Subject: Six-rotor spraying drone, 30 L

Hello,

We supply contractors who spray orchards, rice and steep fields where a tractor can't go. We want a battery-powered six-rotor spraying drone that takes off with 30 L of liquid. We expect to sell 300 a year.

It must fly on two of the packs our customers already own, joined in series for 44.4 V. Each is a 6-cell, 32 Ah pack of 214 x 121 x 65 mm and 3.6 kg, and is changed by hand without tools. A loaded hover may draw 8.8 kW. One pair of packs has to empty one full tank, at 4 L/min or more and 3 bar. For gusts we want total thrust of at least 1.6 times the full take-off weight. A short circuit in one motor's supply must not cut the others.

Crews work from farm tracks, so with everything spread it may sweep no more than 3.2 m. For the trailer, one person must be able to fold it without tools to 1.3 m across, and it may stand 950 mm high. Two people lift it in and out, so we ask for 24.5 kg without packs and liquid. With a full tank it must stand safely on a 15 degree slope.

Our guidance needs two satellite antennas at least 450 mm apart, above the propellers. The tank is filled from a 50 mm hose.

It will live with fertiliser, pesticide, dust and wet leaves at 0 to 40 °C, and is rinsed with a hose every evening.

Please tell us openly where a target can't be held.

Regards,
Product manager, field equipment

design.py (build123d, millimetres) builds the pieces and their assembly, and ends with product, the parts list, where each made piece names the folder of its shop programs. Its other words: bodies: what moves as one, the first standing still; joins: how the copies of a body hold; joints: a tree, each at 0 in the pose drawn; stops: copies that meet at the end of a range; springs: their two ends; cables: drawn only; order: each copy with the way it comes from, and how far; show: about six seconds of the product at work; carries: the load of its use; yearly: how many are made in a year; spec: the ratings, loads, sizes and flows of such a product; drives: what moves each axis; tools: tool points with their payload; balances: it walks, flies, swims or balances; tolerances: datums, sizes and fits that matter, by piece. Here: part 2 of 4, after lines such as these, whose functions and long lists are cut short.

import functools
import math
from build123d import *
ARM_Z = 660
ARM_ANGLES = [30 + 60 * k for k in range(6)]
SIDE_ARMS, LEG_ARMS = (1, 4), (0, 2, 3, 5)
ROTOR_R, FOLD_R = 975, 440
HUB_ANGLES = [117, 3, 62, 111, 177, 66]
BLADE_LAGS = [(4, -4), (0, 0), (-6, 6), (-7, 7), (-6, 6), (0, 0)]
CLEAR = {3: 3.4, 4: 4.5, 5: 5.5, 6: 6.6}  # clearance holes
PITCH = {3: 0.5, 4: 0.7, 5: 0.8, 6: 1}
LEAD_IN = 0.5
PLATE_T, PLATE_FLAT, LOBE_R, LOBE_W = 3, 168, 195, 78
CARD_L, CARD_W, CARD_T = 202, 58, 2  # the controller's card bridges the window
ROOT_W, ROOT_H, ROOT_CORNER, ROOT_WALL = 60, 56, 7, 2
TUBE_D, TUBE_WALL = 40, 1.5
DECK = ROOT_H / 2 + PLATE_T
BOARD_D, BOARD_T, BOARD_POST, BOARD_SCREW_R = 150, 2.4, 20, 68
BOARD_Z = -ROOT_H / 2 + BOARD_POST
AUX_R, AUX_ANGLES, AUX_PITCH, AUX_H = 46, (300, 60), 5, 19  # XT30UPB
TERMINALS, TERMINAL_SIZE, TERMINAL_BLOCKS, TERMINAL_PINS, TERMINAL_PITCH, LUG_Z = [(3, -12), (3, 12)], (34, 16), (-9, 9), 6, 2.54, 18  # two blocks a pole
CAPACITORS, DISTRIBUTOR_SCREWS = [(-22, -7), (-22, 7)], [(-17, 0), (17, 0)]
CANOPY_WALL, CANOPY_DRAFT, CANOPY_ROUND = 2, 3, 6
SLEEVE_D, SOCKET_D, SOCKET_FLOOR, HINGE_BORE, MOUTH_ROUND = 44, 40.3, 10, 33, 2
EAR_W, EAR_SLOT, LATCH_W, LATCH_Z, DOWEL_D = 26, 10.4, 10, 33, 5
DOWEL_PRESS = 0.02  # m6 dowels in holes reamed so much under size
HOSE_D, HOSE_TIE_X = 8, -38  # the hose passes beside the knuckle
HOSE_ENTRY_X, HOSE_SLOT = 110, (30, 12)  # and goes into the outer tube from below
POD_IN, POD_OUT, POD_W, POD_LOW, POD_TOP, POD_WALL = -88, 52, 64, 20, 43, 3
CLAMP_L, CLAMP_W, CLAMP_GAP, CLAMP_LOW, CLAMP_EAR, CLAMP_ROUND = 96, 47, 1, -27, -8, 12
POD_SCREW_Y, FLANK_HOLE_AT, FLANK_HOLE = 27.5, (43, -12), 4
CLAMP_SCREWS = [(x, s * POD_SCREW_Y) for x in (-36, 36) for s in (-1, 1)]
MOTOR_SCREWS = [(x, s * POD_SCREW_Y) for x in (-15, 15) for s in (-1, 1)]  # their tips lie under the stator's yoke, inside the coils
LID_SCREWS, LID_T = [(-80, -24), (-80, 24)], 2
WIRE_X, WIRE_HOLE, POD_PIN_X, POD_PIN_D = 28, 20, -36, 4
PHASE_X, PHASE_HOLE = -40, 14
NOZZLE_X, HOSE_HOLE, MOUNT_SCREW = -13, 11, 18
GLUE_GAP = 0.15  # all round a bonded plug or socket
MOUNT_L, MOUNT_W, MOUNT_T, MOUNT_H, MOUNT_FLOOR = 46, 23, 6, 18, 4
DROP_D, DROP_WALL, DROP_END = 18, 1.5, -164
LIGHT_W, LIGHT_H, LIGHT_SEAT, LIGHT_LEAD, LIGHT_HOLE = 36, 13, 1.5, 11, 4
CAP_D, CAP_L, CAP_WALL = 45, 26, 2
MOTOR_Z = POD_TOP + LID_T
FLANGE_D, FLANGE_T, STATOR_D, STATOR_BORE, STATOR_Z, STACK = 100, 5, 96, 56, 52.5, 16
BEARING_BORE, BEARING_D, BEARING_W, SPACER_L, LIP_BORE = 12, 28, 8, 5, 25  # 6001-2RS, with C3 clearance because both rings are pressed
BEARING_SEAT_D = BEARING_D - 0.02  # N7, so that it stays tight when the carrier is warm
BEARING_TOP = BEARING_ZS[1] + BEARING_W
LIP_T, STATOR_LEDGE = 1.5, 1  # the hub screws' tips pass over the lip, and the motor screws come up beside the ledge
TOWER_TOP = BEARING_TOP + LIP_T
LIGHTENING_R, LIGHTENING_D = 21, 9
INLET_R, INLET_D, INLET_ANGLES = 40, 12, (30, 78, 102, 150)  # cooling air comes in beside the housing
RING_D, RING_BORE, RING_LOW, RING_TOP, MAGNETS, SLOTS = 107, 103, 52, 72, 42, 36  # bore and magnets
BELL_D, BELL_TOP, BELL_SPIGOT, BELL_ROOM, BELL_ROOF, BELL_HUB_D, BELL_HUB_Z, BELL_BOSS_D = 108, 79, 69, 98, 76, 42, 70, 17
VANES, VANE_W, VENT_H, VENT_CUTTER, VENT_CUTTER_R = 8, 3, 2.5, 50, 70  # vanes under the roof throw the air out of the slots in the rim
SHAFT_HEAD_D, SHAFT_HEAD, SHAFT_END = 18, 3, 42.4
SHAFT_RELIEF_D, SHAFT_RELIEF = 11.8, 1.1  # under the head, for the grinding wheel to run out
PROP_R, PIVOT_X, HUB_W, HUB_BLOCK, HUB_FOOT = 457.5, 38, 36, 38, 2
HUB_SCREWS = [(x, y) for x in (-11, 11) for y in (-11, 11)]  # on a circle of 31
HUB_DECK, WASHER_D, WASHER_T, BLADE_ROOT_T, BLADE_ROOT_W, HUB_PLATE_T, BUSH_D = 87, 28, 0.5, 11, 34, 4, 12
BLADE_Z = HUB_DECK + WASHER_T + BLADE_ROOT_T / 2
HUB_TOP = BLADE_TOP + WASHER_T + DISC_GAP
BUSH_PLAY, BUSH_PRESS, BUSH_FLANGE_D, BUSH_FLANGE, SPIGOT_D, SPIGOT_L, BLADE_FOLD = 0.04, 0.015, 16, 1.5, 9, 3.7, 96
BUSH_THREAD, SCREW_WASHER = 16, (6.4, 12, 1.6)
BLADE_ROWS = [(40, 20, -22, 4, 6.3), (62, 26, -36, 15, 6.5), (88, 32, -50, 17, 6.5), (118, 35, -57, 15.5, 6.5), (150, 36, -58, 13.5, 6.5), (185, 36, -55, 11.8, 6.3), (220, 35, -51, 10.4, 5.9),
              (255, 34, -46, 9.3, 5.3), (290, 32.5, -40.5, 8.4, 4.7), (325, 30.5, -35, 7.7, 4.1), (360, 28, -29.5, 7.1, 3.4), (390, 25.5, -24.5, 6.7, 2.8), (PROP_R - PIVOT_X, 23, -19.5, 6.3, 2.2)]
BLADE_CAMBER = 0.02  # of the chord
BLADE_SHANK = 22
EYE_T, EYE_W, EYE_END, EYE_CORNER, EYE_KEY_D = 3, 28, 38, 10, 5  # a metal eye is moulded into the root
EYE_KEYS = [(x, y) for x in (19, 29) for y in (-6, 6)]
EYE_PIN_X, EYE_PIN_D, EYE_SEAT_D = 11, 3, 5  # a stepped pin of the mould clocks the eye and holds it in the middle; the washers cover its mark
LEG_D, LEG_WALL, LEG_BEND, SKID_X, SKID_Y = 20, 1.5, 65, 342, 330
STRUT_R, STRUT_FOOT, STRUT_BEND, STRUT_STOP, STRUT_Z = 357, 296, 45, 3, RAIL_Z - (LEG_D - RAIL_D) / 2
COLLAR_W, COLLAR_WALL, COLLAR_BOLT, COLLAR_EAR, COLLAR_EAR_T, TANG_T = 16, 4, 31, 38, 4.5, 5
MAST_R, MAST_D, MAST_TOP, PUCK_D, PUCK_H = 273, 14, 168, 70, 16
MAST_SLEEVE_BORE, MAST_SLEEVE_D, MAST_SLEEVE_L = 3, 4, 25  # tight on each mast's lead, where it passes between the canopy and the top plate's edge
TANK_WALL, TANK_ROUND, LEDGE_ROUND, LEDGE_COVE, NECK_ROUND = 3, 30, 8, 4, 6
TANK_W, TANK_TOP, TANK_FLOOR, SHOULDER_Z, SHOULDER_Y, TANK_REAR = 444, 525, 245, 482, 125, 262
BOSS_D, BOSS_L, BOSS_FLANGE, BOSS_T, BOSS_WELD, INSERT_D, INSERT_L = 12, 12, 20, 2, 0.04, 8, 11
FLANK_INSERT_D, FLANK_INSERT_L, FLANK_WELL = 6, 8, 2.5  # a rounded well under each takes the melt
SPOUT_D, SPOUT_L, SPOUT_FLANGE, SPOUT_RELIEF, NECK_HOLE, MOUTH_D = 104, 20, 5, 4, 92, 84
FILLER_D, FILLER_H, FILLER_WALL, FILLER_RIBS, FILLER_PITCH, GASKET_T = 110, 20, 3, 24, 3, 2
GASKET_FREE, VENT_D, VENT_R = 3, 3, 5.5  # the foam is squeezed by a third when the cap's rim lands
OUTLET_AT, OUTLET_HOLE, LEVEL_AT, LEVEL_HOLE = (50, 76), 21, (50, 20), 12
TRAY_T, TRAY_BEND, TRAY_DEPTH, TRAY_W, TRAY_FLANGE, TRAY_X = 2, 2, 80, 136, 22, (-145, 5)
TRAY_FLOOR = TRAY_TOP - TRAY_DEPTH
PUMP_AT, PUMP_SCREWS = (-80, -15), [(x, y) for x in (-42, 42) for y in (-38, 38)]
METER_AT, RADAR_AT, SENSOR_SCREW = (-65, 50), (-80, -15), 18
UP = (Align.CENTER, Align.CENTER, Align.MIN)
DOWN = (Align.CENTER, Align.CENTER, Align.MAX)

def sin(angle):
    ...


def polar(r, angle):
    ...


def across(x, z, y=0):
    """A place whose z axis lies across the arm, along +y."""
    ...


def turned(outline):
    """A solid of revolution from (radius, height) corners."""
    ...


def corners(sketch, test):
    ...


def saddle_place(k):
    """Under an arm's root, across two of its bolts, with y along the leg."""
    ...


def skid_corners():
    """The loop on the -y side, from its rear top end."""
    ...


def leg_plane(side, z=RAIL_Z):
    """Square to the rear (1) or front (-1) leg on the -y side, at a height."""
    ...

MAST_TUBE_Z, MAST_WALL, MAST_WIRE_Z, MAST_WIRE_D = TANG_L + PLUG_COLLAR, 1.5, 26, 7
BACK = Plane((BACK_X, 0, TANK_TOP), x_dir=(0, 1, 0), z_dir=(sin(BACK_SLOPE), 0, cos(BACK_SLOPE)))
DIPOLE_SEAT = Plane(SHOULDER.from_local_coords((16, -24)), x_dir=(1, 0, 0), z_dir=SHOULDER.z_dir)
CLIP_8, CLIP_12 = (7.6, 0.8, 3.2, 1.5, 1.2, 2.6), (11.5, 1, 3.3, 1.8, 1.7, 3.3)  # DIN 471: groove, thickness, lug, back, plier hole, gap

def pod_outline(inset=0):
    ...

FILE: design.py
def clamp_outline():
    """The waist round the tube, with a lug for each clamp screw."""
    with BuildSketch() as outline:
        RectangleRounded(CLAMP_L, CLAMP_W, 2)
        with Locations(*[(x, 0) for x, y in CLAMP_SCREWS if y > 0]):
            SlotCenterToCenter(2 * POD_SCREW_Y, 9, rotation=90)
        fillet(corners(outline, lambda v: abs(abs(v.Y) - CLAMP_W / 2) < 0.1 and abs(v.X) < CLAMP_L / 2 - 3), 3.2)
    return outline.sketch


POD_FLOOR, CLAMP_THREAD, LID_THREAD = POD_LOW + POD_WALL, 13, 9
LIGHT = Plane((POD_OUT - LIGHT_SEAT, 0, (POD_LOW + POD_TOP) / 2), x_dir=(0, 1, 0), z_dir=(1, 0, 0))


def pod_pocket():
    with BuildSketch() as pocket:
        add(pod_outline(POD_WALL))
        with Locations(*[(x, y * 1.2) for x, y in MOTOR_SCREWS]):
            SlotCenterToCenter(11, 10, rotation=90, mode=Mode.SUBTRACT)
        with Locations(*[(x - 4, y * 1.2) for x, y in LID_SCREWS]):
            RectangleRounded(18, 19, 5, mode=Mode.SUBTRACT)
        offset(amount=-4.2, kind=Kind.ARC)
        offset(amount=4.2, kind=Kind.ARC)  # the cutter's corners
    return pocket.sketch


def make_pod_housing():
    with BuildPart() as housing:
        with BuildSketch(Plane.XY.offset(POD_LOW)):
            add(pod_outline())
        extrude(amount=POD_TOP - POD_LOW)
        with BuildSketch(Plane.XY.offset(CLAMP_GAP / 2)):
            add(clamp_outline())
        extrude(amount=POD_LOW - CLAMP_GAP / 2)
        with BuildSketch(Plane.XY.offset(POD_FLOOR)):
            add(pod_pocket())
        extrude(amount=POD_TOP, mode=Mode.SUBTRACT)
        with Locations(Rot(0, 90, 0)):
            Cylinder(TUBE_D / 2, CLAMP_L, mode=Mode.SUBTRACT)
        with Locations(*MOTOR_SCREWS):
            Hole(CLEAR[4] / 2)
        with Locations((WIRE_X, 0)):
            Hole(WIRE_HOLE / 2)
        with Locations((POD_PIN_X, 0)):
            Hole((POD_PIN_D - DOWEL_PRESS) / 2)
        with Locations(*CLAMP_SCREWS):
            Cylinder(4 / 2, CLAMP_THREAD, align=UP, mode=Mode.SUBTRACT)
        with Locations(*[(x, y, POD_TOP) for x, y in LID_SCREWS]):
            Cylinder(3 / 2, LID_THREAD, align=DOWN, mode=Mode.SUBTRACT)
        with BuildSketch(LIGHT):
            SlotOverall(LIGHT_W, LIGHT_H)
        extrude(amount=LIGHT_SEAT, mode=Mode.SUBTRACT)
        with Locations(LIGHT.location * Pos(LIGHT_LEAD, 0)):
            Cylinder(LIGHT_HOLE / 2, 4 * POD_WALL, mode=Mode.SUBTRACT)
    return housing.part


MOUNT_SCREWS = [(NOZZLE_X + s * MOUNT_SCREW, 0) for s in (-1, 1)]


def make_pod_clamp():
    with BuildPart() as clamp:
        with BuildSketch(Plane.XY.offset(CLAMP_LOW)):
            RectangleRounded(CLAMP_L, CLAMP_W, 2)
        extrude(amount=CLAMP_EAR - CLAMP_LOW)
        with BuildSketch(Plane.YZ) as belly:
            with Locations((0, CLAMP_LOW)):
                Rectangle(CLAMP_W, 40, align=(Align.CENTER, Align.MIN))
            fillet(corners(belly, lambda v: v.Y < 0), CLAMP_ROUND)
        extrude(amount=CLAMP_L, both=True, mode=Mode.INTERSECT)
        with BuildSketch(Plane.XY.offset(CLAMP_EAR)):
            add(clamp_outline())
        extrude(amount=-CLAMP_EAR - CLAMP_GAP / 2)
        with Locations(Rot(0, 90, 0)):
            Cylinder(TUBE_D / 2, 2 * CLAMP_L, mode=Mode.SUBTRACT)
        with Locations(*CLAMP_SCREWS):
            Hole(CLEAR[4] / 2)
        with Locations((NOZZLE_X, 0)):
            Hole(HOSE_HOLE / 2)
        with Locations(*MOUNT_SCREWS):
            Hole(3 / 2)
        with Locations(across(*FLANK_HOLE_AT)):
            Hole(FLANK_HOLE / 2)
    return clamp.part


def make_pod_lid():
    with BuildPart() as lid:
        extrude(pod_outline(), amount=LID_T)
        Hole(LIP_BORE / 2)  # its rim keeps the lower bearing in
        with Locations(*MOTOR_SCREWS):
            Hole(CLEAR[4] / 2)
        with Locations(*LID_SCREWS):
            Hole(CLEAR[3] / 2)
        with Locations((PHASE_X, 0)):
            Hole(PHASE_HOLE / 2)
    return lid.part


CARRIER_OUTLINE = [(FLANGE_D / 2 - 1, MOTOR_Z), (FLANGE_D / 2, MOTOR_Z + 1), (FLANGE_D / 2, MOTOR_Z + FLANGE_T), (STATOR_BORE / 2 + STATOR_LEDGE, MOTOR_Z + FLANGE_T), (STATOR_BORE / 2 + STATOR_LEDGE, STATOR_Z),
                   (STATOR_BORE / 2 - 0.02, STATOR_Z), (STATOR_BORE / 2 - 0.02, TOWER_TOP - LEAD_IN), (STATOR_BORE / 2 - 0.02 - LEAD_IN, TOWER_TOP)]
CARRIER_BORE = [(BEARING_SEAT_D / 2 + LEAD_IN, MOTOR_Z), (BEARING_SEAT_D / 2, MOTOR_Z + LEAD_IN), (BEARING_SEAT_D / 2, BEARING_TOP), (LIP_BORE / 2, BEARING_TOP), (LIP_BORE / 2, TOWER_TOP)]
LIGHTENING_HOLES = [polar(LIGHTENING_R, 45 * k) for k in range(8)]
INLET_HOLES = [polar(INLET_R, s * angle) for angle in INLET_ANGLES for s in (-1, 1)]


def make_stator_carrier():
    with BuildPart() as carrier:
        add(turned(CARRIER_OUTLINE + CARRIER_BORE[::-1]))
        with Locations(*LIGHTENING_HOLES):
            Hole(LIGHTENING_D / 2)
        with Locations(*INLET_HOLES):
            Hole(INLET_D / 2)
        with Locations(*MOTOR_SCREWS):
            Hole(4 / 2)
        with Locations((PHASE_X, 0)):
            Hole(PHASE_HOLE / 2)
    return carrier.part


def make_bearing_spacer():
    with BuildPart() as spacer:
        Cylinder(BEARING_D / 2 - 0.05, SPACER_L, align=UP)
        Hole(LIP_BORE / 2)
    return spacer.part


BELL_OUTLINE = [(RING_BORE / 2 - 0.02 - LEAD_IN, BELL_SPIGOT), (RING_BORE / 2 - 0.02, BELL_SPIGOT + LEAD_IN), (RING_BORE / 2 - 0.02, RING_TOP), (BELL_D / 2, RING_TOP),
                (BELL_D / 2, BELL_TOP - 2.5), (BELL_D / 2 - 2.5, BELL_TOP)]


def fan_cell():
    """The room between two vanes."""
    apex = VANE_W / 2 / sin(180 / VANES)
    with BuildSketch() as cell:
        with Locations((apex, 0)):
            Polygon((0, 0), polar(BELL_D, -180 / VANES), polar(BELL_D, 180 / VANES), align=None)
        Circle(BELL_ROOM / 2, mode=Mode.INTERSECT)
        Circle(BELL_HUB_D / 2, mode=Mode.SUBTRACT)
        fillet(corners(cell, lambda v: abs(v.Y) > 1), 4.2)
    return cell.sketch


def make_rotor_bell():
    cell = fan_cell()
    with BuildPart() as bell:
        add(turned([(0, BEARING_TOP), (BELL_BOSS_D / 2, BEARING_TOP), (BELL_BOSS_D / 2, BELL_HUB_Z), (BELL_HUB_D / 2, BELL_HUB_Z), (BELL_HUB_D / 2, RING_TOP),
                    (BELL_ROOM / 2, RING_TOP), (BELL_ROOM / 2, BELL_SPIGOT), *BELL_OUTLINE, (0, BELL_TOP)]))
        with BuildSketch(Plane.XY.offset(RING_TOP)), PolarLocations(0, VANES):
            add(cell)
        extrude(amount=BELL_ROOF - RING_TOP, mode=Mode.SUBTRACT)
        with Locations((0, 0, BELL_ROOF)), PolarLocations(VENT_CUTTER_R, VANES):
            Cylinder(VENT_CUTTER / 2, VENT_H, align=DOWN, mode=Mode.SUBTRACT)
        Hole(BEARING_BORE / 2)
        with Locations(*HUB_SCREWS):
            Hole(4 / 2)
    return bell.part


SHAFT_R, SHAFT_SEAT_R = BEARING_BORE / 2 + 0.003, BEARING_BORE / 2 + 0.02  # k5 in the bearings, pressed in the bell
SHAFT_OUTLINE = [(SHAFT_R - LEAD_IN, SHAFT_END), (SHAFT_R, SHAFT_END + LEAD_IN), (SHAFT_R, BEARING_TOP + 0.5), (SHAFT_SEAT_R, BEARING_TOP + 1), (SHAFT_SEAT_R, BELL_TOP),
                 (SHAFT_HEAD_D / 2 - 0.02, BELL_TOP), (SHAFT_HEAD_D / 2 - 0.02, BELL_TOP + SHAFT_HEAD - LEAD_IN), (SHAFT_HEAD_D / 2 - 0.02 - LEAD_IN, BELL_TOP + SHAFT_HEAD)]


def make_rotor_shaft():
    with BuildPart() as shaft:
        add(turned([(0, SHAFT_END), *SHAFT_OUTLINE, (0, BELL_TOP + SHAFT_HEAD)]))
        add(turned([(CLIP_12[0] / 2, MOTOR_Z), (BEARING_BORE, MOTOR_Z), (BEARING_BORE, MOTOR_Z - 1.1), (CLIP_12[0] / 2, MOTOR_Z - 1.1)]), mode=Mode.SUBTRACT)
        with BuildSketch(Plane.XY.offset(BELL_TOP)):
            Circle(SHAFT_HEAD_D / 2)
            Circle(SHAFT_RELIEF_D / 2, mode=Mode.SUBTRACT)
        extrude(amount=-SHAFT_RELIEF, mode=Mode.SUBTRACT)
    return shaft.part


def make_end_cap():
    """A bumper over the tube's end; its floor lies on z = 0."""
    rim = CAP_WALL - CAP_L
    with BuildPart() as cap:
        add(turned([(0, CAP_WALL), (CAP_D / 2 - 0.4, CAP_WALL), (CAP_D / 2, rim), (TUBE_D / 2 + GLUE_GAP + 0.25, rim), (TUBE_D / 2 + GLUE_GAP, 0), (0, 0)]))
        fillet(cap.edges().group_by(Axis.Z)[-1], 3.5)
    return cap.part


def make_nozzle_mount():
    """Its top face lies on z = 0."""
    with BuildPart() as mount:
        with BuildSketch():
            RectangleRounded(MOUNT_L, MOUNT_W, 6)
        extrude(amount=-MOUNT_T)
        Cylinder(MOUNT_W / 2 - 0.25, MOUNT_H, align=DOWN)
        Hole(HOSE_HOLE / 2)
        with Locations((0, 0, -MOUNT_FLOOR)):
            Cylinder(DROP_D / 2 + GLUE_GAP, MOUNT_H, align=DOWN, mode=Mode.SUBTRACT)
        with Locations((-MOUNT_SCREW, 0), (MOUNT_SCREW, 0)):
            Hole(CLEAR[3] / 2)
    return mount.part


DROP_L = CLAMP_LOW - MOUNT_FLOOR - DROP_END


def make_drop_tube():
    with BuildPart() as tube:
        Cylinder(DROP_D / 2, DROP_L, align=UP)
        Hole(DROP_D / 2 - DROP_WALL)
    return tube.part


# ---------------------------------------------------------------- propeller
PIVOTS = [(PIVOT_X, 0), (-PIVOT_X, 0)]


def hub_outline(end):
    with BuildSketch() as outline:
        Rectangle(HUB_BLOCK, HUB_W)
        with Locations(*PIVOTS):
            Circle(end)
        Polygon((-PIVOT_X, -end), (-HUB_BLOCK / 2, -HUB_W / 2), (HUB_BLOCK / 2, -HUB_W / 2), (PIVOT_X, -end),
                (PIVOT_X, end), (HUB_BLOCK / 2, HUB_W / 2), (-HUB_BLOCK / 2, HUB_W / 2), (-PIVOT_X, end), align=None)
    return outline.sketch


def make_hub():
    with BuildPart() as hub:
        with BuildSketch(Plane.XY.offset(BELL_TOP + HUB_FOOT)):
            add(hub_outline(16))
        extrude(amount=HUB_DECK - BELL_TOP - HUB_FOOT)
        with BuildSketch(Plane.XY.offset(BELL_TOP)):
            RectangleRounded(HUB_BLOCK, HUB_W, 4)
        extrude(amount=HUB_TOP - BELL_TOP)
        Hole(SHAFT_HEAD_D / 2)
        with Locations(*HUB_SCREWS):
            Hole(CLEAR[4] / 2)
        with Locations(*PIVOTS):
            Hole(BUSH_D / 2)
    return hub.part


def make_hub_plate():
    with BuildPart() as plate:
        extrude(hub_outline(14), amount=HUB_PLATE_T)
        Hole(6)
        with Locations(*HUB_SCREWS):
            Hole(CLEAR[4] / 2)
        with Locations(*PIVOTS):
            Hole(SPIGOT_D / 2)
    return plate.part


BUSH_LOW, BUSH_TOP = BELL_TOP + HUB_FOOT - BUSH_FLANGE, HUB_TOP + SPIGOT_L
BUSH_OUTLINE = [(SPIGOT_D / 2 - 0.5, BUSH_TOP), (SPIGOT_D / 2 - 0.02, BUSH_TOP - LEAD_IN), (SPIGOT_D / 2 - 0.02, HUB_TOP), (BUSH_D / 2 - BUSH_PLAY - 0.3, HUB_TOP), (BUSH_D / 2 - BUSH_PLAY, HUB_TOP - 0.3),
                (BUSH_D / 2 - BUSH_PLAY, HUB_DECK), (BUSH_D / 2 + BUSH_PRESS, HUB_DECK - LEAD_IN), (BUSH_D / 2 + BUSH_PRESS, BUSH_LOW + BUSH_FLANGE), (BUSH_FLANGE_D / 2, BUSH_LOW + BUSH_FLANGE),
                (BUSH_FLANGE_D / 2, BUSH_LOW)]


def make_blade_bush():
    """A fitted pin in double shear: pressed into the hub, and let into the plate. The screw only draws the plate onto its shoulder."""
    with BuildPart() as bush:
        add(turned([(0, BUSH_TOP), *BUSH_OUTLINE, (0, BUSH_LOW)]))
        with Locations((0, 0, BUSH_TOP)):
            Hole(6 / 2, BUSH_THREAD)
    return bush.part


CHORD = (0, 0.03, 0.09, 0.2, 0.35, 0.55, 0.75, 0.91, 0.97, 1)  # from the leading edge
FOIL = (0.3, 0.62, 0.88, 1, 0.92, 0.56, 0.27, 0.15, 0.12, 0.1)  # thickness there: with its mass at 37 % of the chord the blade is free of flutter to 4700 rpm
SHANK = (0.3, 0.8, 1, 1, 1, 1, 1, 1, 0.8, 0.3)


def blade_stations():
    """For each section: its span, and (y, middle z, half thickness) from the leading to the trailing edge."""
    half = BLADE_ROOT_W / 2
    rows = [(BLADE_SHANK, half, -half, 0, BLADE_ROOT_T), *BLADE_ROWS]
    out = []
    for span, lead, trail, pitch, thick in rows:
        foil = min(1, (span - BLADE_SHANK) / 50)
        points = []
        for u, a, b in zip(CHORD, FOIL, SHANK):
            y = lead + (trail - lead) * u
            camber = foil * 4 * BLADE_CAMBER * (lead - trail) * u * (1 - u)
            points.append((y, y * math.tan(math.radians(pitch)) + camber, max(thick / 2 * (a * foil + b * (1 - foil)), 0.45)))
        out.append((span, points))
    return out


def blade_section(span, points):
    upper = [(span, y, z + t) for y, z, t in points]
    lower = [(span, y, z - t) for y, z, t in points][::-1]
    return Face(Wire([Edge.make_spline([Vector(p) for p in upper], parameters=list(CHORD)), Edge.make_line(upper[-1], lower[0]),
                      Edge.make_spline([Vector(p) for p in lower], parameters=[1 - u for u in CHORD[::-1]]), Edge.make_line(lower[-1], upper[0])]))


@functools.cache
def blade_outside():
    with BuildPart() as blade:
        with BuildSketch():
            with Locations((BLADE_SHANK / 2 + 2, 0)):
                SlotCenterToCenter(BLADE_SHANK + 4, BLADE_ROOT_W + 1)
            split(bisect_by=Plane.YZ.offset(BLADE_SHANK + 1), keep=Keep.BOTTOM)
        extrude(amount=BLADE_ROOT_T / 2, both=True, taper=2)
        loft([blade_section(*station) for station in blade_stations()])
    return blade.part


@functools.cache
def make_blade_eye():
    """It takes over half of the blade's 6.1 kN pull at 3900 rpm (220 MPa at the bore's edge, 45 in the plastic), and the melt keys through its holes."""
    with BuildPart() as eye:
        with BuildSketch() as outline:
            Rectangle(EYE_END, EYE_W, align=(Align.MIN, Align.CENTER))
            fillet(outline.vertices().group_by(Axis.X)[-1], EYE_CORNER)
            Circle(EYE_W / 2)
        extrude(amount=EYE_T / 2, both=True)
        Hole(BUSH_D / 2)
        with Locations(*EYE_KEYS):
            Hole(EYE_KEY_D / 2)
        with Locations((EYE_PIN_X, 0)):
            Hole(EYE_PIN_D / 2)
    return eye.part


def blade_pins():
    """The room of the mould's pins: one through the bore, and the stepped one."""
    with BuildPart() as pins:
        Cylinder(BUSH_D / 2, BLADE_ROOT_T + 2)
        with Locations((EYE_PIN_X, 0)):
            Cylinder(EYE_PIN_D / 2, EYE_T)
        with Locations(*[(EYE_PIN_X, 0, side * (EYE_T + BLADE_ROOT_T) / 2) for side in (-1, 1)]):
            Cylinder(EYE_SEAT_D / 2, BLADE_ROOT_T)
    return pins.part


@functools.cache
def make_blade_ccw():
    """A solid aerofoil, moulded over its eye and gated at the tail, so that the melt meets on the bore's unloaded side."""
    with BuildPart() as blade:
        add(blade_outside())
        add(make_blade_eye(), mode=Mode.SUBTRACT)
        add(blade_pins(), mode=Mode.SUBTRACT)
    return blade.part


def make_blade_cw():
    with BuildPart() as blade:
        add(mirror(make_blade_ccw(), about=Plane.XZ, mode=Mode.PRIVATE))
    return blade.part

# ---------------------------------------------------------------- standard parts
HEADS = {"ISO4762": {3: (5.5, 3, 2.5), 4: (7, 4, 3), 5: (8.5, 5, 4), 6: (10, 6, 5)}, "ISO7380": {3: (5.7, 1.65, 2), 4: (7.6, 2.2, 2.5), 5: (9.5, 2.75, 3), 6: (10.5, 3.3, 4)}}
NUTS = {3: (5.5, 2.4, 4), 4: (7, 3.2, 5), 5: (8, 4.7, 6.2)}


def make_screw(name):
    standard, size = name.split(" M")
    d, length = map(int, size.split("x"))
    head, high, key = HEADS[standard][d]
    crown = [(head / 2, high * 0.9), (head * 0.45, high)] if standard == "ISO4762" else [(head / 2, high * 0.15), (head * 0.42, high * 0.55), (key * 0.62, high)]
    with BuildPart() as screw:
        add(turned([(0, -length), (d * 0.39, -length), (d / 2, d * 0.12 - length), (d / 2, 0), (head / 2, 0), *crown, (0, high)]))
        with BuildSketch(Plane.XY.offset(high)):
            RegularPolygon(key / 2, 6, major_radius=False)
        extrude(amount=-high * 0.55, mode=Mode.SUBTRACT)
    return screw.part


def make_lock_nut(d):
    flats, steel, high = NUTS[d]
    with BuildPart() as nut:
        with BuildSketch():
            RegularPolygon(flats / 2, 6, major_radius=False)
        extrude(amount=steel)
        Cylinder(flats * 0.46, high, align=UP)
        Hole(d / 2)
    return nut.part


def make_ring(bore, outside, high):
    with BuildPart() as ring:
        Cylinder(outside / 2, high, align=UP)
        Hole(bore / 2)
    return ring.part


def make_dowel(d, length):
    with BuildPart() as dowel:
        Cylinder(d / 2, length, align=UP)
        chamfer(dowel.edges().filter_by(GeomType.CIRCLE), d / 10)
    return dowel.part


def make_circlip(groove_d, thick, lug, back, eye, gap):
    inner, wide = groove_d / 2, 2 * eye
    with BuildPart() as ring:
        with BuildSketch():
            with Locations((0, 0.2 * back)):
                Circle(inner + 0.8 * back)
            with Locations((0, -0.6 * inner)):
                Rectangle(gap + 2 * wide, inner + lug, align=(Align.CENTER, Align.MAX))
            Circle(inner + lug, mode=Mode.INTERSECT)
            Circle(inner, mode=Mode.SUBTRACT)
            Rectangle(gap, inner + 2 * lug, align=(Align.CENTER, Align.MAX), mode=Mode.SUBTRACT)
            side = (gap + wide) / 2
            with Locations(*[(s * side, -math.sqrt((inner + lug - eye) ** 2 - side**2)) for s in (-1, 1)]):
                Circle(eye / 2, mode=Mode.SUBTRACT)
        extrude(amount=thick)
    return ring.part


def make_disc_spring():
    """Drawn unloaded."""
    outside, bore, thick, cone = 25, 12.2, 0.7, 0.9
    return turned([(outside / 2, 0), (outside / 2, thick), (bore / 2, cone + thick), (bore / 2, cone)])


def make_clinch_nut():
    return turned([(2, -0.9), (2.7, -0.9), (2.7, 0), (3.95, 0), (3.95, 2), (2, 2)])


def make_standoff():
    with BuildPart() as post:
        Cylinder(0.59 * 5.5, BOARD_POST, align=UP)
        chamfer(post.edges().filter_by(GeomType.CIRCLE), 0.08 * 5.5)
        with BuildSketch():
            RegularPolygon(5.5 / 2, 6, major_radius=False, rotation=30)
        extrude(amount=BOARD_POST, mode=Mode.INTERSECT)
        Hole(3 / 2)
    return post.part


def make_snap_bushing(hole):
    """Four barbed fingers; the plate lies under z = 0. It is split, and goes round leads that have their ends on."""
    r = hole / 2
    with BuildPart() as bushing:
        add(turned([(r - 1.2, 1.3), (r - 1, 1.5), (r + 2, 1.5), (r + 2, 0), (r - 0.05, 0), (r - 0.05, -PLATE_T), (r + 0.4, -PLATE_T), (r - 0.4, -PLATE_T - 3), (r - 1.2, -PLATE_T - 3)]))
        with PolarLocations(0, 2, angular_range=180):
            Box(2 * hole, 1.5, 10, align=DOWN, mode=Mode.SUBTRACT)
        Box(hole, 0.5, 10, align=(Align.MAX, Align.CENTER, Align.CENTER), mode=Mode.SUBTRACT)
    return bushing.part


def make_leg_plug():
    """The tube's end lies on z = 0."""
    r, deep = LEG_D / 2, 11
    with BuildPart() as plug:
        Cylinder(r, 3, align=UP)
        fillet(plug.edges().group_by(Axis.Z)[-1], 1.2)
        Cylinder(r - LEG_WALL - 1.2, deep, align=DOWN)
        with Locations(*[(0, 0, -deep * k / 4.6) for k in (1, 2, 3, 4)]):
            Cylinder(r - LEG_WALL + 0.3, 0.9, align=UP)  # ribs, which fold back in the tube
        Cylinder(r - LEG_WALL - 2.4, deep, align=DOWN, mode=Mode.SUBTRACT)
    return plug.part


def make_tank_boss():
    """Closed at its wet end; its flange lies on z = 0. Shank and flange are both welded; it is drawn as it sits, with its oversize melted away."""
    r = (BOSS_D + BOSS_WELD) / 2
    return turned([(0, -BOSS_L), (r - 0.5, -BOSS_L), (r, 0.5 - BOSS_L), (r, 0), (BOSS_FLANGE / 2, 0), (BOSS_FLANGE / 2, BOSS_T - 1),
                   (BOSS_FLANGE / 2 - 1, BOSS_T), (INSERT_D / 2, BOSS_T), (INSERT_D / 2, BOSS_T - INSERT_L), (0, BOSS_T - INSERT_L)])


def make_flank_insert():
    return turned([(2.5, 0), (FLANK_INSERT_D / 2, 0), (FLANK_INSERT_D / 2, -FLANK_INSERT_L), (2.5, -FLANK_INSERT_L)])


def make_liner(hole, length):
    """A flanged nylon sleeve that keeps leads or a hose off a metal edge; its flange lies on z = 0."""
    r = hole / 2 - 0.1
    return turned([(r - 0.7, -length), (r, -length), (r, 0), (r + 1.5, 0), (r + 1.5, 0.8), (r - 0.3, 0.8), (r - 0.7, 0.4)])


def make_tube_liner():
    """The same for the hose's slot."""
    length, width = HOSE_SLOT
    with BuildPart() as liner:
        for grow, high in ((2.8, 0.8), (-0.2, -3)):
            with BuildSketch():
                SlotOverall(length + grow, width + grow)
                SlotOverall(length - 1.6, width - 1.6, mode=Mode.SUBTRACT)
            extrude(amount=high)
    return liner.part


def make_tie(d, reach=0, bundle=5.5):
    """A cable tie drawn tight round a diameter, and round a bundle that lies beside it along +x."""
    band, wide = 1.6, 7.6
    with BuildSketch() as held:
        Circle(d / 2)
        if reach:
            lean = math.degrees(math.acos((d / 2 - bundle) / reach))
            (x0, y0), (x1, y1) = polar(d / 2, lean), polar(bundle, lean)
            Polygon((x0, y0), (x0, -y0), (reach + x1, -y1), (reach + x1, y1), align=None)
            with Locations((reach, 0)):
                Circle(bundle)
    with BuildPart() as tie:
        with BuildSketch():
            add(held.sketch)
            offset(amount=band)
            with Locations((reach + (bundle if reach else d / 2) + 3, 0)):
                Rectangle(5.5, 9)  # its head
            add(held.sketch, mode=Mode.SUBTRACT)
        extrude(amount=wide)
    return tie.part


def make_vent_valve():
    """An umbrella under the cap's ceiling, z = 0: it lets air in and no liquid out."""
    r = VENT_D / 2
    return turned([(0, -1.5), (2, -1.5), (VENT_R + 3.5, -0.5), (VENT_R + 3.5, 0), (r, 0), (r, FILLER_WALL), (r + 0.4, FILLER_WALL), (r - 0.5, FILLER_WALL + 1.2), (0, FILLER_WALL + 1.2)])


# ---------------------------------------------------------------- bought units
def make_stator():
    """Laminations with one coil on each tooth."""
    with BuildPart() as stator:
        with BuildSketch(Plane.XY.offset(STATOR_Z)):
            Circle(STATOR_D / 2)
            with PolarLocations(STATOR_D / 2 - 4, SLOTS, start_angle=180 / SLOTS):
                Rectangle(20, 1.4, mode=Mode.SUBTRACT)
        extrude(amount=STACK)
        with Locations((0, 0, STATOR_Z + STACK / 2)), PolarLocations(STATOR_D / 2 - 8, SLOTS):
            Box(11, 4.2, STACK + 4)
        Hole(STATOR_BORE / 2)
    return stator.part


def make_magnet_ring():
    with BuildPart() as ring:
        with Locations((0, 0, RING_LOW)):
            add(make_ring(RING_BORE, RING_D, RING_TOP - RING_LOW))
        with Locations((0, 0, STATOR_Z)), PolarLocations(STATOR_D / 2 + 2.25, MAGNETS):
            Box(3.5, 6, STACK, align=UP)
    return ring.part


ESC_IN, ESC_BLOCK, ESC_OUT, ESC_W, ESC_BASE, ESC_H = -62, -6, 14, 40, 8, 16
BULLET_D, BULLET_Z, PHASE_YS, SUPPLY_Y, SIGNAL_Y = 6, POD_FLOOR + 11.5, (14, 0, -14), 4.5, 14


def make_speed_controller():
    """Potted on a heat spreader. The phase sockets face the body; those for supply, throttle and lamp face the lamp."""
    with BuildPart() as esc:
        with Locations(((ESC_IN + ESC_OUT) / 2, 0, POD_FLOOR)):
            Box(ESC_OUT - ESC_IN, ESC_W, ESC_BASE, align=UP)
        with Locations(((ESC_BLOCK + ESC_OUT) / 2, 0, POD_FLOOR)):
            Box(ESC_OUT - ESC_BLOCK, ESC_W, ESC_H, align=UP)
        chamfer(esc.edges().group_by(Axis.Z)[-1], 0.8)
        with Locations(*[Pos(x, y, BULLET_Z) * Rot(0, 90, 0) for x, ys in ((ESC_BLOCK, PHASE_YS), (ESC_OUT, (-SUPPLY_Y, SUPPLY_Y))) for y in ys]):
            Cylinder(BULLET_D / 2, 16, mode=Mode.SUBTRACT)
        with Locations(*[(ESC_OUT, s * SIGNAL_Y, BULLET_Z) for s in (-1, 1)]):
            Box(10, 6, 3.4, mode=Mode.SUBTRACT)
    return esc.part


def make_arm_light():
    with BuildPart() as lens:
        with BuildSketch():
            SlotOverall(LIGHT_W - 0.2, LIGHT_H - 0.2)
        extrude(amount=LIGHT_SEAT + 3)
        fillet(lens.edges().group_by(Axis.Z)[-1], 2.5)
    return lens.part


NOZZLE_SCREW, NOZZLE_LUG_W, NOZZLE_THREAD = (14.5, 8), 9, 17


def make_nozzle_body():
    """The drop tube's end stands on z = 0. Liquid goes down the push-in port, out to the anti-drip valve, and back to the stem."""
    with BuildPart() as body:
        add(turned([(0, -44), (8.5, -44), (8.5, -24), (10, -22), (10, -4), (11.5, -2), (11.5, 14), (DROP_D / 2, 14), (DROP_D / 2, 0), (6.5, 0), (6.5, 14), (0, 14)]))
        with Locations((13.5, 0, 8)):
            Box(9, NOZZLE_LUG_W, 9)  # clamp lug
        with Locations((13, 0, 8.5)):
            Box(12, 1, 13, mode=Mode.SUBTRACT)
        with Locations(across(*NOZZLE_SCREW)):
            Cylinder(3 / 2, 10, mode=Mode.SUBTRACT)
            Cylinder(CLEAR[3] / 2, 5, align=UP, mode=Mode.SUBTRACT)
        with Locations(Pos(0, 0, -14) * Rot(0, -90, 0)):
            add(turned([(0, 0), (8, 0), (8, 15), (13.5, 15), (13.5, 31), (11, 34), (6.5, 34), (6.5, 44), (0, 44)]))
            with Locations((0, 0, 23)), PolarLocations(13.5, 8):
                Box(2.5, 3, 14)
        with Locations((0, 0, -10)):
            Cylinder(2, 30, align=UP, mode=Mode.SUBTRACT)
        with Locations((0, 0, -17)):
            Cylinder(2, 30, align=DOWN, mode=Mode.SUBTRACT)
        with Locations(*[Pos(0, 0, z) * Rot(0, -90, 0) for z in (-10, -17)]):
            Cylinder(2, 20, align=UP, mode=Mode.SUBTRACT)
        with Locations(Pos(-19, 0, -14) * Rot(0, -90, 0)):
            Cylinder(8, 3, align=UP, mode=Mode.SUBTRACT)  # the room before the diaphragm
    return body.part


def make_nozzle_cap():
    with BuildPart() as cap:
        add(turned([(8.5, -36), (15, -36), (15, -48), (11, -56), (5, -56), (5, -46), (8.5, -46)]))
        with Locations((0, 13.5, -49), (0, -13.5, -49)):
            Box(3, 9, 20)  # finger wings
    return cap.part


def make_nozzle_tip():
    with BuildPart() as tip:
        add(turned([(1.5, -44), (8.4, -44), (8.4, -46), (4.9, -46), (4.9, -57), (3, -60), (0.6, -60), (0.6, -57), (1.5, -56)]))
        with Locations((0, 0, -60)):
            Box(12, 1.2, 3, mode=Mode.SUBTRACT)  # the fan's slit
    return tip.part

def make_gnss_puck():
    """The mast's end stands on z = 0."""
    r = PUCK_D / 2
    with BuildPart() as puck:
        add(turned([(0, 0), (MAST_D / 2 + GLUE_GAP, 0), (MAST_D / 2 + GLUE_GAP, -8), (10, -8), (12, 0), (r - 6, 1), (r, 5), (r, 10),
                    (r - 5, PUCK_H - 2), (r - 11, PUCK_H - 1.5), (r - 11.5, PUCK_H - 2.5), (r - 12.5, PUCK_H - 1), (0, PUCK_H)]))
    return puck.part


SMA_D, SMA_PITCH = 6.35, 0.706  # 1/4-36 UNS


def make_whip():
    """An SMA bulkhead socket with its elbow whip; the wall's outside is z = 0."""
    with BuildPart() as whip:
        add(turned([(0, -7), (SMA_D / 2, -7), (SMA_D / 2, 0), (5, 0), (5, 16), (4, 18), (4, 30), (0, 30)]))
        with Locations(Pos(0, -4.5, 26) * Rot(-90 - CANOPY_DRAFT, 0, 0)):
            add(turned([(0, 0), (4.3, 0), (4.3, 25), (3.2, 94), (2, 96), (0, 96)]))
    return whip.part


def make_whip_nut():
    with BuildPart() as nut:
        with BuildSketch():
            RegularPolygon(4, 6, major_radius=False)
        extrude(amount=2)
        Hole(SMA_D / 2)
    return nut.part


DIPOLE_STEM, DIPOLE_T = 36, 6


def make_dipole():
    with BuildPart() as dipole:
        with BuildSketch():
            with Locations((0, -14)):
                SlotOverall(88, 7)
            Polygon((-12, -14), (12, -14), (5, DIPOLE_STEM), (-5, DIPOLE_STEM), align=None)
        extrude(amount=DIPOLE_T)
        Hole(CLEAR[5] / 2)
    return dipole.part


def make_pack_plug():
    with BuildPart() as plug:
        with BuildSketch():
            RectangleRounded(44, 36, 4)
        extrude(amount=18)
        chamfer(plug.edges().group_by(Axis.Z)[-1], 2)
        with Locations((0, 0, 18)), GridLocations(1, 6, 1, 3):
            Box(28, 2, 2, mode=Mode.SUBTRACT)
        with Locations(*[across(x, 9, -18) for x in (-10, 10)]):
            Cylinder(4, 28, mode=Mode.SUBTRACT)
    return plug.part


def make_module(length, width, high, sockets, fan=False):
    """A cased electronic unit with a row of sockets in each end."""
    with BuildPart() as case:
        with BuildSketch():
            RectangleRounded(length, width, 3)
        extrude(amount=high)
        chamfer(case.edges().group_by(Axis.Z)[-1], 1)
        with Locations((0, 0, high - 4)), GridLocations(length, 8, 2, sockets):
            Box(3, 6, 3, mode=Mode.SUBTRACT)
        if fan:
            with Locations((0, 0, high)):
                add(turned([(5, -5), (14, -5), (14, 1), (5, 1)]), mode=Mode.SUBTRACT)
            with Locations((0, 0, high - 3)), PolarLocations(9, 7):
                Box(9, 1, 4)
    return case.part


def make_board_plug(length, width, high):
    """A board socket with its plug in it; the leads leave along +x."""
    with BuildPart() as plug:
        Box(length, width, high, align=(Align.MIN, Align.CENTER, Align.MIN))
        with Locations((length * 0.75, 0, high)), GridLocations(2.5, 1, 3, 1):
            Box(1, width, 1, mode=Mode.SUBTRACT)
    return plug.part


def make_upright_plug():
    """An upright board socket with its plug in it."""
    with BuildPart() as plug:
        with BuildSketch():
            RectangleRounded(5.2, 10.2, 1.5)
        extrude(amount=AUX_H)
        with Locations((0, 0, AUX_H - 4)), GridLocations(5.2, 1, 2, 1):
            Box(1, 6, 4, mode=Mode.SUBTRACT)
    return plug.part


LUG_END = TERMINAL_SIZE[0] / 2 + 20


def make_terminal():
    """Two power blocks, with the lead's lug under their screws."""
    with BuildPart() as terminal:
        with Locations(*[(x, 0) for x in TERMINAL_BLOCKS]):
            Box(TERMINAL_SIZE[1], TERMINAL_SIZE[1], 12, align=UP)
            Cylinder(6.5, 20, align=UP)
        with Locations((1, 0, 12)):
            Box(TERMINAL_SIZE[0] + 2, 14, 3, align=UP)
        with Locations(Pos(LUG_END, 0, LUG_Z) * Rot(0, -90, 0)):
            Cylinder(5.5, 20, align=UP)
    return terminal.part


DISTRIBUTOR_PORT_R, DISTRIBUTOR_PORT_Z, DISTRIBUTOR_INLET = 38, -8, 60


def make_distributor():
    """It hangs under the bottom plate, z = 0: no liquid is led into the body, and every joint can be reached."""
    with BuildPart() as star:
        Cylinder(23, -2 * DISTRIBUTOR_PORT_Z, align=DOWN)
        ports = [Pos(0, 0, DISTRIBUTOR_PORT_Z) * Rot(0, 0, angle) * Rot(0, 90, 0) for angle in (*ARM_ANGLES, DISTRIBUTOR_INLET)]
        with Locations(*ports):
            Cylinder(7, DISTRIBUTOR_PORT_R, align=UP)
        with Locations(*ports):
            Cylinder(2.5, DISTRIBUTOR_PORT_R, align=UP, mode=Mode.SUBTRACT)
        with Locations((0, 0, DISTRIBUTOR_PORT_Z)):
            Cylinder(11, 8, mode=Mode.SUBTRACT)
        with Locations(*DISTRIBUTOR_SCREWS):
            Cylinder(3 / 2, 9, align=DOWN, mode=Mode.SUBTRACT)
    return star.part


PUMP_AXIS_Z, PUMP_PORTS = 38, (15, -20)  # inlet, outlet


def make_pump_case():
    """Foot, finned motor, eccentric room and valve head, along +x."""
    with BuildPart() as pump:
        with Locations((0, 0, 3)):
            Box(100, 90, 3, align=UP)
        with Locations(*PUMP_SCREWS):
            Cylinder(6, 12, align=UP)
        with Locations(Pos(0, 0, PUMP_AXIS_Z) * Rot(0, 90, 0)):
            add(turned([(0, -60), (26, -60), (29, -57), (29, 10), (0, 10)]))
            with Locations((0, 0, -25)), PolarLocations(30, 12):
                Box(5, 2, 56)
        with Locations((35, 0, PUMP_AXIS_Z)):
            Box(50, 62, 66)
        ports = [Pos(56, y, PUMP_AXIS_Z) * Rot(0, 90, 0) for y in PUMP_PORTS]
        for port, bore in zip(ports, (10.5, 6.5)):
            with Locations(port):
                Cylinder(bore / 2 + 4, 24, align=UP)
                Cylinder(bore / 2, 24, align=UP, mode=Mode.SUBTRACT)
        with Locations(Pos(0, 0, PUMP_AXIS_Z) * Rot(0, 90, 0)):
            add(turned([(0, -54), (4.02, -54), (4.02, -46), (15, -46), (15, -4), (4.02, -4), (4.02, 16), (16, 16), (16, 34), (0, 34)]), mode=Mode.SUBTRACT)
        with Locations((25, 0, PUMP_AXIS_Z)):
            Cylinder(1.5, 40, align=DOWN, mode=Mode.SUBTRACT)  # the eccentric room's drain
        with Locations(*PUMP_SCREWS):
            Cylinder(4 / 2, 10, align=UP, mode=Mode.SUBTRACT)
    return pump.part


def make_pump_rotor():
    with BuildPart() as rotor:
        with Locations(Pos(0, 0, PUMP_AXIS_Z) * Rot(0, 90, 0)):
            add(turned([(0, -53.9), (4, -53.9), (4, -45), (14.5, -45), (14.5, -5), (4, -5), (4, 33.9), (0, 33.9)]))
            with Locations((2, 0, 25)):
                Cylinder(12, 10)  # the eccentric that works the diaphragm
    return rotor.part


def sensor_case(length, width, high):
    """A sealed case on z = 0 with two M3 holes in its foot."""
    with BuildPart() as case:
        with BuildSketch():
            RectangleRounded(length, width, 5)
        extrude(amount=high)
        fillet(case.edges().group_by(Axis.Z)[-1], 3)
        with Locations((-SENSOR_SCREW, 0), (SENSOR_SCREW, 0)):
            Cylinder(3 / 2, 8, align=UP, mode=Mode.SUBTRACT)
    return case.part


def make_flow_meter():
    with BuildPart() as meter:
        add(sensor_case(48, 26, 34))
        with Locations(Pos(0, 0, 18) * Rot(0, 90, 0)):
            Cylinder(7, 76)
            Cylinder(3, 76, mode=Mode.SUBTRACT)
    return meter.part


def make_camera():
    with BuildPart() as camera:
        add(sensor_case(46, 30, 24))
        with Locations((0, 0, 24)):
            add(turned([(0, 0), (9, 0), (9, 10), (7, 10), (6, 8), (0, 9)]))
    return camera.part


OUTLET_DROP, OUTLET_PORT = TANK_FLOOR - (TRAY_FLOOR + TRAY_T + PUMP_AXIS_Z), 26
FILTER_D, FILTER_END, FILTER_THREAD, BOWL_L = 24, OUTLET_DROP + 20, 8, 18


def make_outlet():
    """The filter's head; z points out of the tank."""
    with BuildPart() as outlet:
        add(turned([(0, -TANK_WALL), (OUTLET_HOLE / 2, -TANK_WALL), (OUTLET_HOLE / 2, 0), (17, 0), (17, 4), (FILTER_D / 2, 6), (FILTER_D / 2, FILTER_END), (0, FILTER_END)]))
        with Locations(Pos(0, 0, OUTLET_DROP) * Rot(0, 90, 0)):
            Cylinder(9, OUTLET_PORT, align=UP)
            Cylinder(5, OUTLET_PORT, align=UP, mode=Mode.SUBTRACT)
        Hole(8)
    return outlet.part


def make_filter_bowl():
    """It unscrews to clean the mesh and to drain the tank; the mesh is not drawn"""
    r, rim, floor = FILTER_D / 2, FILTER_END - FILTER_THREAD, FILTER_END + BOWL_L
    with BuildPart() as bowl:
        add(turned([(r, rim), (r + 3, rim), (r + 3, FILTER_END + 2), (r, floor), (0, floor), (0, floor - 2), (r - 3, floor - 2), (r - 3, FILTER_END), (r, FILTER_END)]))
        with Locations((0, 0, rim + 5)), PolarLocations(r + 3, 8):
            Box(2, 2, 8)
    return bowl.part


def make_level_switch():
    return turned([(0, -34), (5.5, -34), (5.5, -8), (LEVEL_HOLE / 2, -8), (LEVEL_HOLE / 2, 0), (11, 0), (11, 4), (6, 5), (6, 14), (0, 14)])


def make_filler_screen():
    """A basket that hangs in the tank's mouth, under the cap."""
    r = MOUTH_D / 2 - 0.3
    with BuildPart() as screen:
        add(turned([(0, -36), (r - 8, -36), (r, -5), (r, 0), (r + 2, 0), (r + 2, GASKET_T - 0.3), (r - 1.2, GASKET_T - 0.3), (r - 1.2, -5), (r - 9, -35), (0, -35)]))
        with GridLocations(8, 1, 6, 1):
            Box(1.5, 44, 80, mode=Mode.SUBTRACT)
    return screen.part


# ---------------------------------------------------------------- places
SIX = range(6)
BODY = Pos(0, 0, ARM_Z)
ARMS = [BODY * Rot(0, 0, angle) for angle in ARM_ANGLES]
FOLDS = [arm * Pos(FOLD_R, 0, 0) for arm in ARMS]
PODS = [arm * Pos(ROTOR_R, 0, 0) for arm in ARMS]
ROTORS = [pod * Rot(0, 0, hub - arm) for pod, hub, arm in zip(PODS, HUB_ANGLES, ARM_ANGLES)]
BLADES = [[rotor * Rot(0, 0, 180 * i) * Pos(PIVOT_X, 0, BLADE_Z) * Rot(0, 0, lag) for i, lag in enumerate(lags)] for rotor, lags in zip(ROTORS, BLADE_LAGS)]
NOZZLES = [pod * Pos(NOZZLE_X, 0, DROP_END) for pod in PODS]
HALVES = [Rot(0, 0, 0), Rot(0, 0, 180)]
SADDLES = [saddle_place(k) for k in LEG_ARMS]
LEG_ENDS = [Plane(end, z_dir=Vector(end) - Vector(knee)).location for end, knee, *_ in (skid_corners(), skid_corners()[::-1])]
COLLARS = [ARMS[k] * Pos(r, 0, 0) for k in SIDE_ARMS[::-1] for r in (MAST_R, STRUT_R)]
MASTS = [collar * Pos(0, 0, COLLAR_BOLT) for collar in COLLARS[::2]]
FLIP = Rot(180, 0, 0)
FLOOR, BOARD = BODY * Pos(0, 0, -ROOT_H / 2), BODY * Pos(0, 0, BOARD_Z + BOARD_T)
TOP, UNDERSIDE = BODY * Pos(0, 0, DECK), BODY * Pos(0, 0, -DECK)
TRAY = Pos(0, 0, TRAY_FLOOR + TRAY_T)
PUMP = TRAY * Pos(*PUMP_AT)
PLUGS = [BACK.location * Pos(-52, -88) * Rot(0, 0, -35), BACK.location * Pos(66, -57) * Rot(0, 0, 35)]
DIPOLE = DIPOLE_SEAT.location * Pos(0, 0, BOSS_T)
SADDLE_BOLTS = {0: (2, 3), 2: (0, 5), 3: (2, 3), 5: (0, 5)}  # which of an arm's root bolts end in a saddle
NUTTED = [(k, i) for k in SIX for i in SIX if i not in SADDLE_BOLTS.get(k, ())]
# length, width, height, sockets, and the place on the top plate
MODULES = {"Flight controller": ((72, 54, 20, 5), Pos(0, 0, CARD_T)), "Power module": ((48, 34, 16, 2), Pos(128, 0)), "Receiver": ((48, 34, 14, 3), Rot(0, 0, 180) * Pos(128, 0)),
           "Bus hub": ((48, 36, 15, 4), Rot(0, 0, 60) * Pos(130, 0)), "Video link": ((48, 36, 18, 3, True), Rot(0, 0, 300) * Pos(130, 0))}
LINERS = {"Lead liner": (WIRE_HOLE, 8), "Phase liner": (PHASE_HOLE, 7), "Hose liner": (HOSE_HOLE, 14), "Mast liner": (MAST_WIRE_D, 3)}  # hole, length
BESIDE_LEG, TIE_REACH = Vector(-17, 3, 0), 16.5  # where cables and hose run up the rear legs
LEG_TIES = [Plane(flip(leg.origin), x_dir=flip(BESIDE_LEG - leg.z_dir * BESIDE_LEG.dot(leg.z_dir)), z_dir=flip(leg.z_dir)).location
            for flip in (Vector, lambda v: Vector(v.X, -v.Y, v.Z)) for leg in (leg_plane(1, 455), leg_plane(1, 525))]
HOSE_SIDES, HOSE_REACH = (-1, -1, 1, -1, 1, 1), (SLEEVE_D + HOSE_D) / 2  # each hose passes its arm's saddle on the side away from the leg
HOSE_TIES = [fold * Plane((HOSE_TIE_X, 0, 0), x_dir=(0, s, -1), z_dir=(1, 0, 0)).location for fold, s in zip(FOLDS, HOSE_SIDES)]
MAST_LEAD_Z = MAST_TUBE_Z + MAST_WIRE_Z
MAST_SLEEVES = [ARMS[k] * Pos(LOBE_R - MAST_SLEEVE_L / 2, 0, DECK + MAST_SLEEVE_D / 2) * Rot(0, 90, 0) for k in SIDE_ARMS[::-1]]
NODE_SIZE, NODE = (60, 36, 14, 4), Plane((-70, -TRAY_W / 2, TRAY_FLOOR + 34), x_dir=(1, 0, 0), z_dir=(0, -1, 0)).location


def each(frames, *places):
    """Every place in every frame."""
    return [frame * place for frame in frames for place in places or [Pos()]]


def holes(points, z, turn=Rot()):
    return [Pos(x, y, z) * turn for x, y in points]


def point(place, x=0, y=0, z=0):
    return [round(v, 3) for v in (place * Pos(x, y, z)).position]


def way(place, x, y, z):
    return [round(v, 6) for v in (place * Pos(x, y, z)).position - place.position]


def own(name, k, count=1):
    """The names of the copies that belong to the k-th arm, side or leg."""
    return [f"{name}-{k * count + i + 1}" for i in range(count)]


def first(name, count):
    return own(name, 0, count)


def blade(k, i):
    return f"Blade {'CW' if k % 2 else 'CCW'}-{k // 2 * 2 + i + 1}"


# ---------------------------------------------------------------- pieces
# Nuts have nylon inserts; every screw in a tapped hole or insert is set with medium threadlocker.
SCREWS = {"Root bolt": "ISO4762 M4x70", "Socket bolt": "ISO7380 M5x50", "Clamp screw": "ISO4762 M4x16", "Motor screw": "ISO4762 M4x30", "Lid screw": "ISO7380 M3x8",
          "Mount screw": "ISO4762 M3x12", "Hub screw": "ISO7380 M4x35", "Blade screw": "ISO7380 M6x12", "Leg screw": "ISO4762 M5x20", "Collar bolt": "ISO4762 M4x20",
          "Tank screw": "ISO7380 M5x25", "Tray screw": "ISO7380 M5x10", "Pump screw": "ISO7380 M4x10", "Sensor screw": "ISO7380 M3x8", "Frame screw": "ISO7380 M3x8",
          "Board screw": "ISO7380 M3x8", "Card screw": "ISO7380 M3x6", "Tab screw": "ISO7380 M3x10", "Canopy screw": "ISO7380 M4x8", "Nozzle screw": "ISO4762 M3x10", "Dipole screw": "ISO7380 M5x14"}
BLACK, SILVER, PAINTED, AL = "black anodised", "aluminium", "black paint", "aluminium 6061-T6"
MADE = {"Top plate": (AL, BLACK), "Bottom plate": (AL, BLACK), "Inner arm": ("aluminium A356", PAINTED), "Canopy": ("ASA", "#e0261c plastic"),
        "Canopy tab": ("aluminium 5052-H32", SILVER), "Power board": ("FR4", "black plastic"), "Skid loop": (AL, PAINTED), "Tank rail": (AL, PAINTED), "Strut": (AL, PAINTED),
        "Strut end": (AL, BLACK), "Mast foot": (AL, BLACK), "Mast": (AL, BLACK), "Collar half": (AL, BLACK), "Leg saddle": (AL, BLACK), "Leg cap": (AL, BLACK),
        "Tank": ("HDPE", "#e9eaee plastic"), "Filler spout": ("HDPE", "#e9eaee plastic"), "Filler cap": ("PP", "#14529c plastic"),
        "Cap gasket": ("foam", "black rubber"), "Pump tray": ("aluminium 5052-H32", SILVER),
        "Fixed hinge": (AL, BLACK), "Folding hinge": (AL, BLACK), "Latch": (AL, BLACK), "Latch spring": ("stainless steel 304", "stainless steel"),
        "Fold pin": ("stainless steel 303", "stainless steel"), "Outer tube": (AL, BLACK), "Pod housing": (AL, SILVER), "Pod clamp": (AL, SILVER), "Pod lid": (AL, SILVER),
        "Stator carrier": (AL, SILVER), "Bearing spacer": (AL, SILVER), "Rotor bell": (AL, SILVER), "Rotor shaft": ("stainless steel 420", "stainless steel"),
        "End cap": ("PA6", "black plastic"), "Nozzle mount": (AL, BLACK), "Drop tube": (AL, BLACK), "Hub": (AL, BLACK), "Hub plate": (AL, BLACK),
        "Blade bush": ("stainless steel 303", "stainless steel"), "Blade CCW": ("PPS-GF40", "#3c3e44 plastic"), "Blade CW": ("PPS-GF40", "#3c3e44 plastic"),
        "Controller card": (AL, BLACK), "Rail bush": (AL, PAINTED), "Crush tube": ("stainless steel 304", "stainless steel"), "Blade eye": (AL, SILVER)}


def thread(d, start, end, male=False, pitch=None):
    return {"male": male, "d": d, "pitch": pitch or PITCH[d], "from": list(start), "to": list(end)}


def unit(name, grams, finish="black plastic", material="plastic", **more):
    return {"bought": name, "grams": grams, "finish": finish, "material": material, **more}


MOTOR = "frameless outrunner motor 9616, 100 KV, 36 slots, 42 magnets, 44 V 110 A peak"
NOZZLE = "spray nozzle with 8 mm push-in port, anti-drip diaphragm valve 0.7 bar, screw cap and 110-02 flat-fan tip"
PUMP_NAME = "brushless motor 36-60 V 60 W with diaphragm pump head, 8 L/min, 5 bar with relief valve, push-in ports, PWM input (off without a pulse), IP67"
BOSS = "spin-weld HDPE boss 12 mm, closed, with a knurled stainless M5 insert"
FILTER = "spin-weld tank outlet 21 mm with a 12 mm push-in port and a sealed screw-off filter bowl, 50 mesh"
BEARING = "deep-groove ball bearing 6001-2RS C3, 12 x 28 x 8"
AERIAL = "whip aerial 2.4 GHz on an SMA bulkhead socket"
SENSOR_THREADS = [thread(3, (s * SENSOR_SCREW, 0, 0), (s * SENSOR_SCREW, 0, 8)) for s in (-1, 1)]
PIECES = {
    **{name: {"folder": name.lower().replace(" ", "_"), "material": material, "finish": finish} for name, (material, finish) in MADE.items()},
    **{name: {"bought": size, "finish": "blackened steel" if name in ("Clamp screw", "Hub screw") else "stainless steel"} for name, size in SCREWS.items()},
    **{name: {"bought": size, "finish": "stainless steel"} for name, size in {
        "Root nut": "ISO10511 M4", "Socket nut": "ISO7040 M5", "Collar nut": "ISO10511 M4", "Tab nut": "ISO10511 M3", "Clinch nut": "CLINCH M4", "Screw washer": "ISO7089 M6",
        "Flank insert": f"INSERT M5x{FLANK_INSERT_L}",
        "Latch pin": f"ISO2338 {DOWEL_D}x{EAR_W}", "Catch pin": f"ISO2338 {DOWEL_D}x{EAR_W}", "Pod pin": f"ISO2338 {POD_PIN_D}x8"}.items()},
    "Bearing inner ring": unit(BEARING, 6, "steel", "bearing steel 100Cr6"), "Bearing outer ring": unit(BEARING, 16, "steel", "bearing steel 100Cr6"),
    "Shaft circlip": unit("shaft circlip DIN 471 12 x 1, groove 11.5 x 1.1", 0.5, "blackened steel", "spring steel", flexible=True),
    "Pin circlip": unit("shaft circlip DIN 471 8 x 0.8, groove 7.6 x 0.9", 0.2, "blackened steel", "spring steel", flexible=True),
    "Blade washer": unit("nylon thrust washer 12 x 28 x 0.5", 0.3, material="PA6"),
    "Disc spring": unit("disc spring DIN 2093 C, 25 x 12.2 x 0.7, 600 N", 2.05, "stainless steel", "stainless spring steel", flexible=True),
    "Standoff": unit("hexagon standoff M3 x 20, female-female, 5.5 across flats, brass", 3.52, "brass", "brass",
                     threads=[thread(3, (0, 0, z), (0, 0, BOARD_POST / 2)) for z in (0, BOARD_POST)]),
    "Lead bushing": unit("split nylon snap bushing for a 16 mm hole in a 3 mm panel", 0.6, material="PA6", flexible=True),
    "Service bushing": unit("split nylon snap bushing for a 20 mm hole in a 3 mm panel", 0.8, material="PA6", flexible=True),
    **{name: unit(f"flanged nylon sleeve for a {hole} mm hole, {length} long", 0.4, material="PA6") for name, (hole, length) in LINERS.items()},
    "Mast sleeve": unit(f"neoprene cable sleeve {MAST_SLEEVE_BORE} x {MAST_SLEEVE_D}, {MAST_SLEEVE_L} long", 0.2, "black rubber", "rubber"),
    "Tube liner": unit("flanged oval nylon sleeve for a slot of 30 x 12, 3 long", 0.4, material="PA6"),
    **dict.fromkeys(("Leg tie", "Lead tie", "Hose tie"), unit("nylon cable tie 7.6 mm, UV-proof", 1.2, material="PA6")),
    "Tank boss": unit(BOSS, 1.3, "#e9eaee plastic", "HDPE"),
    "Tank insert": unit(BOSS, 2.7, "stainless steel", "stainless steel", threads=[thread(5, (0, 0, INSERT_L), (0, 0, 0))]),
    "Vent valve": unit("umbrella valve 18 mm, silicone, opens at 5 mbar", 0.3, "black rubber", "silicone"),
    "Stator": unit(MOTOR, 480, "copper", "electrical steel and copper"), "Magnet ring": unit(MOTOR, 190, "blackened steel", "steel"),
    "Speed controller": unit("field-oriented speed controller 12S 120 A, potted, PWM input, bullet sockets, current limit and thermal cut-back", 85, "dark green plastic"),
    "Nozzle body": unit(NOZZLE, 36, material="acetal", threads=[thread(NOZZLE_THREAD, (0, 0, -44), (0, 0, -34), True, 1.5),
                                                                thread(3, *[(NOZZLE_SCREW[0], y, NOZZLE_SCREW[1]) for y in (-0.5, -NOZZLE_LUG_W / 2)])]),
    "Nozzle cap": unit(NOZZLE, 10, "#f0cc14 plastic", "acetal", threads=[thread(NOZZLE_THREAD, (0, 0, -36), (0, 0, -46), False, 1.5)]),
    "Nozzle tip": unit(NOZZLE, 2, "#f0cc14 plastic", "acetal"),
    "Arm light": unit("potted LED position lamp 5 V 1 W", 2.5, "#d8dade plastic"),
    "Leg plug": unit("tube end plug or cap, plug for tube dia. 20 x 1-2", 1.5, material="polyethylene", flexible=True),
    "Satellite antenna": unit("GNSS receiver with compass, CAN, 5 V 0.2 A", 45, "white plastic"),
    "Whip aerial": unit(AERIAL, 12, threads=[thread(SMA_D, (0, 0, -7), (0, 0, 0), True, SMA_PITCH)]),
    "Whip nut": unit("SMA panel nut 1/4-36", 0.4, "brass", "brass", threads=[thread(SMA_D, (0, 0, 0), (0, 0, 2), False, SMA_PITCH)]),
    "Dipole aerial": unit("T dipole aerial 900 MHz", 12),
    "Pack plug": unit("two-pole anti-spark battery plug 300 A, 600 A peak, 60 V, for 35 mm2", 65),
    "Flight controller": unit("spraying flight controller with damped IMU and barometer, 5 V 2 A", 90, "dark grey paint", "aluminium"),
    "Power module": unit("power module 22-60 V in, 5 V 5 A and 12 V 3 A out, fused, with voltage sensing", 45),
    "Receiver": unit("radio receiver 2.4 GHz, two aerials, 5 V 0.3 A", 25), "Bus hub": unit("CAN bus controller module, four ports, 5 V and 12 V", 35),
    "Video link": unit("video and telemetry radio with fan, 12 V 0.8 A", 60), "Sensor node": unit("sealed CAN sensor node, 12 V", 40),
    "Arm plug": unit("AMASS XT90PW board socket with plug, 45 A, 90 A peak", 17, "yellow plastic"), "Auxiliary plug": unit("AMASS XT30UPB board socket with plug, 15 A", 3, "yellow plastic"),
    "Power terminal": unit("power terminal 700 A: two M8 blocks of 36 pins each, with a two-hole lug for 35 mm2", 66, "tin", "brass"),
    "Distributor": unit("push-in hose distributor, one inlet and six outlets for 8 mm hose", 48, "light grey plastic", "acetal",
                        threads=[thread(3, (x, y, 0), (x, y, -9)) for x, y in DISTRIBUTOR_SCREWS]),
    "Pump": unit(PUMP_NAME, 620, threads=[thread(4, (x, y, 0), (x, y, 10)) for x, y in PUMP_SCREWS]), "Pump rotor": unit(PUMP_NAME, 130, "stainless steel", "stainless steel"),
    "Flow meter": unit("turbine flow meter 0.5-10 L/min, 5 V, 8 mm push-in ports", 55, threads=SENSOR_THREADS),
    "Terrain radar": unit("24 GHz terrain radar, 12 V 2 W", 75, threads=SENSOR_THREADS), "Obstacle radar": unit("24 GHz obstacle radar, 12 V 3 W", 95, threads=SENSOR_THREADS),
    "Camera": unit("720p 120 degree camera, 12 V 2 W", 40, threads=SENSOR_THREADS),
    "Tank outlet": unit(FILTER, 24, material="HDPE", threads=[thread(FILTER_D, (0, 0, FILTER_END), (0, 0, FILTER_END - FILTER_THREAD), True, 1.5)]),
    "Filter bowl": unit(FILTER, 12, material="PP", threads=[thread(FILTER_D, (0, 0, FILTER_END - FILTER_THREAD), (0, 0, FILTER_END), False, 1.5)]),
    "Level switch": unit("spin-weld liquid level switch 12 mm, 5 V", 14, material="HDPE"),
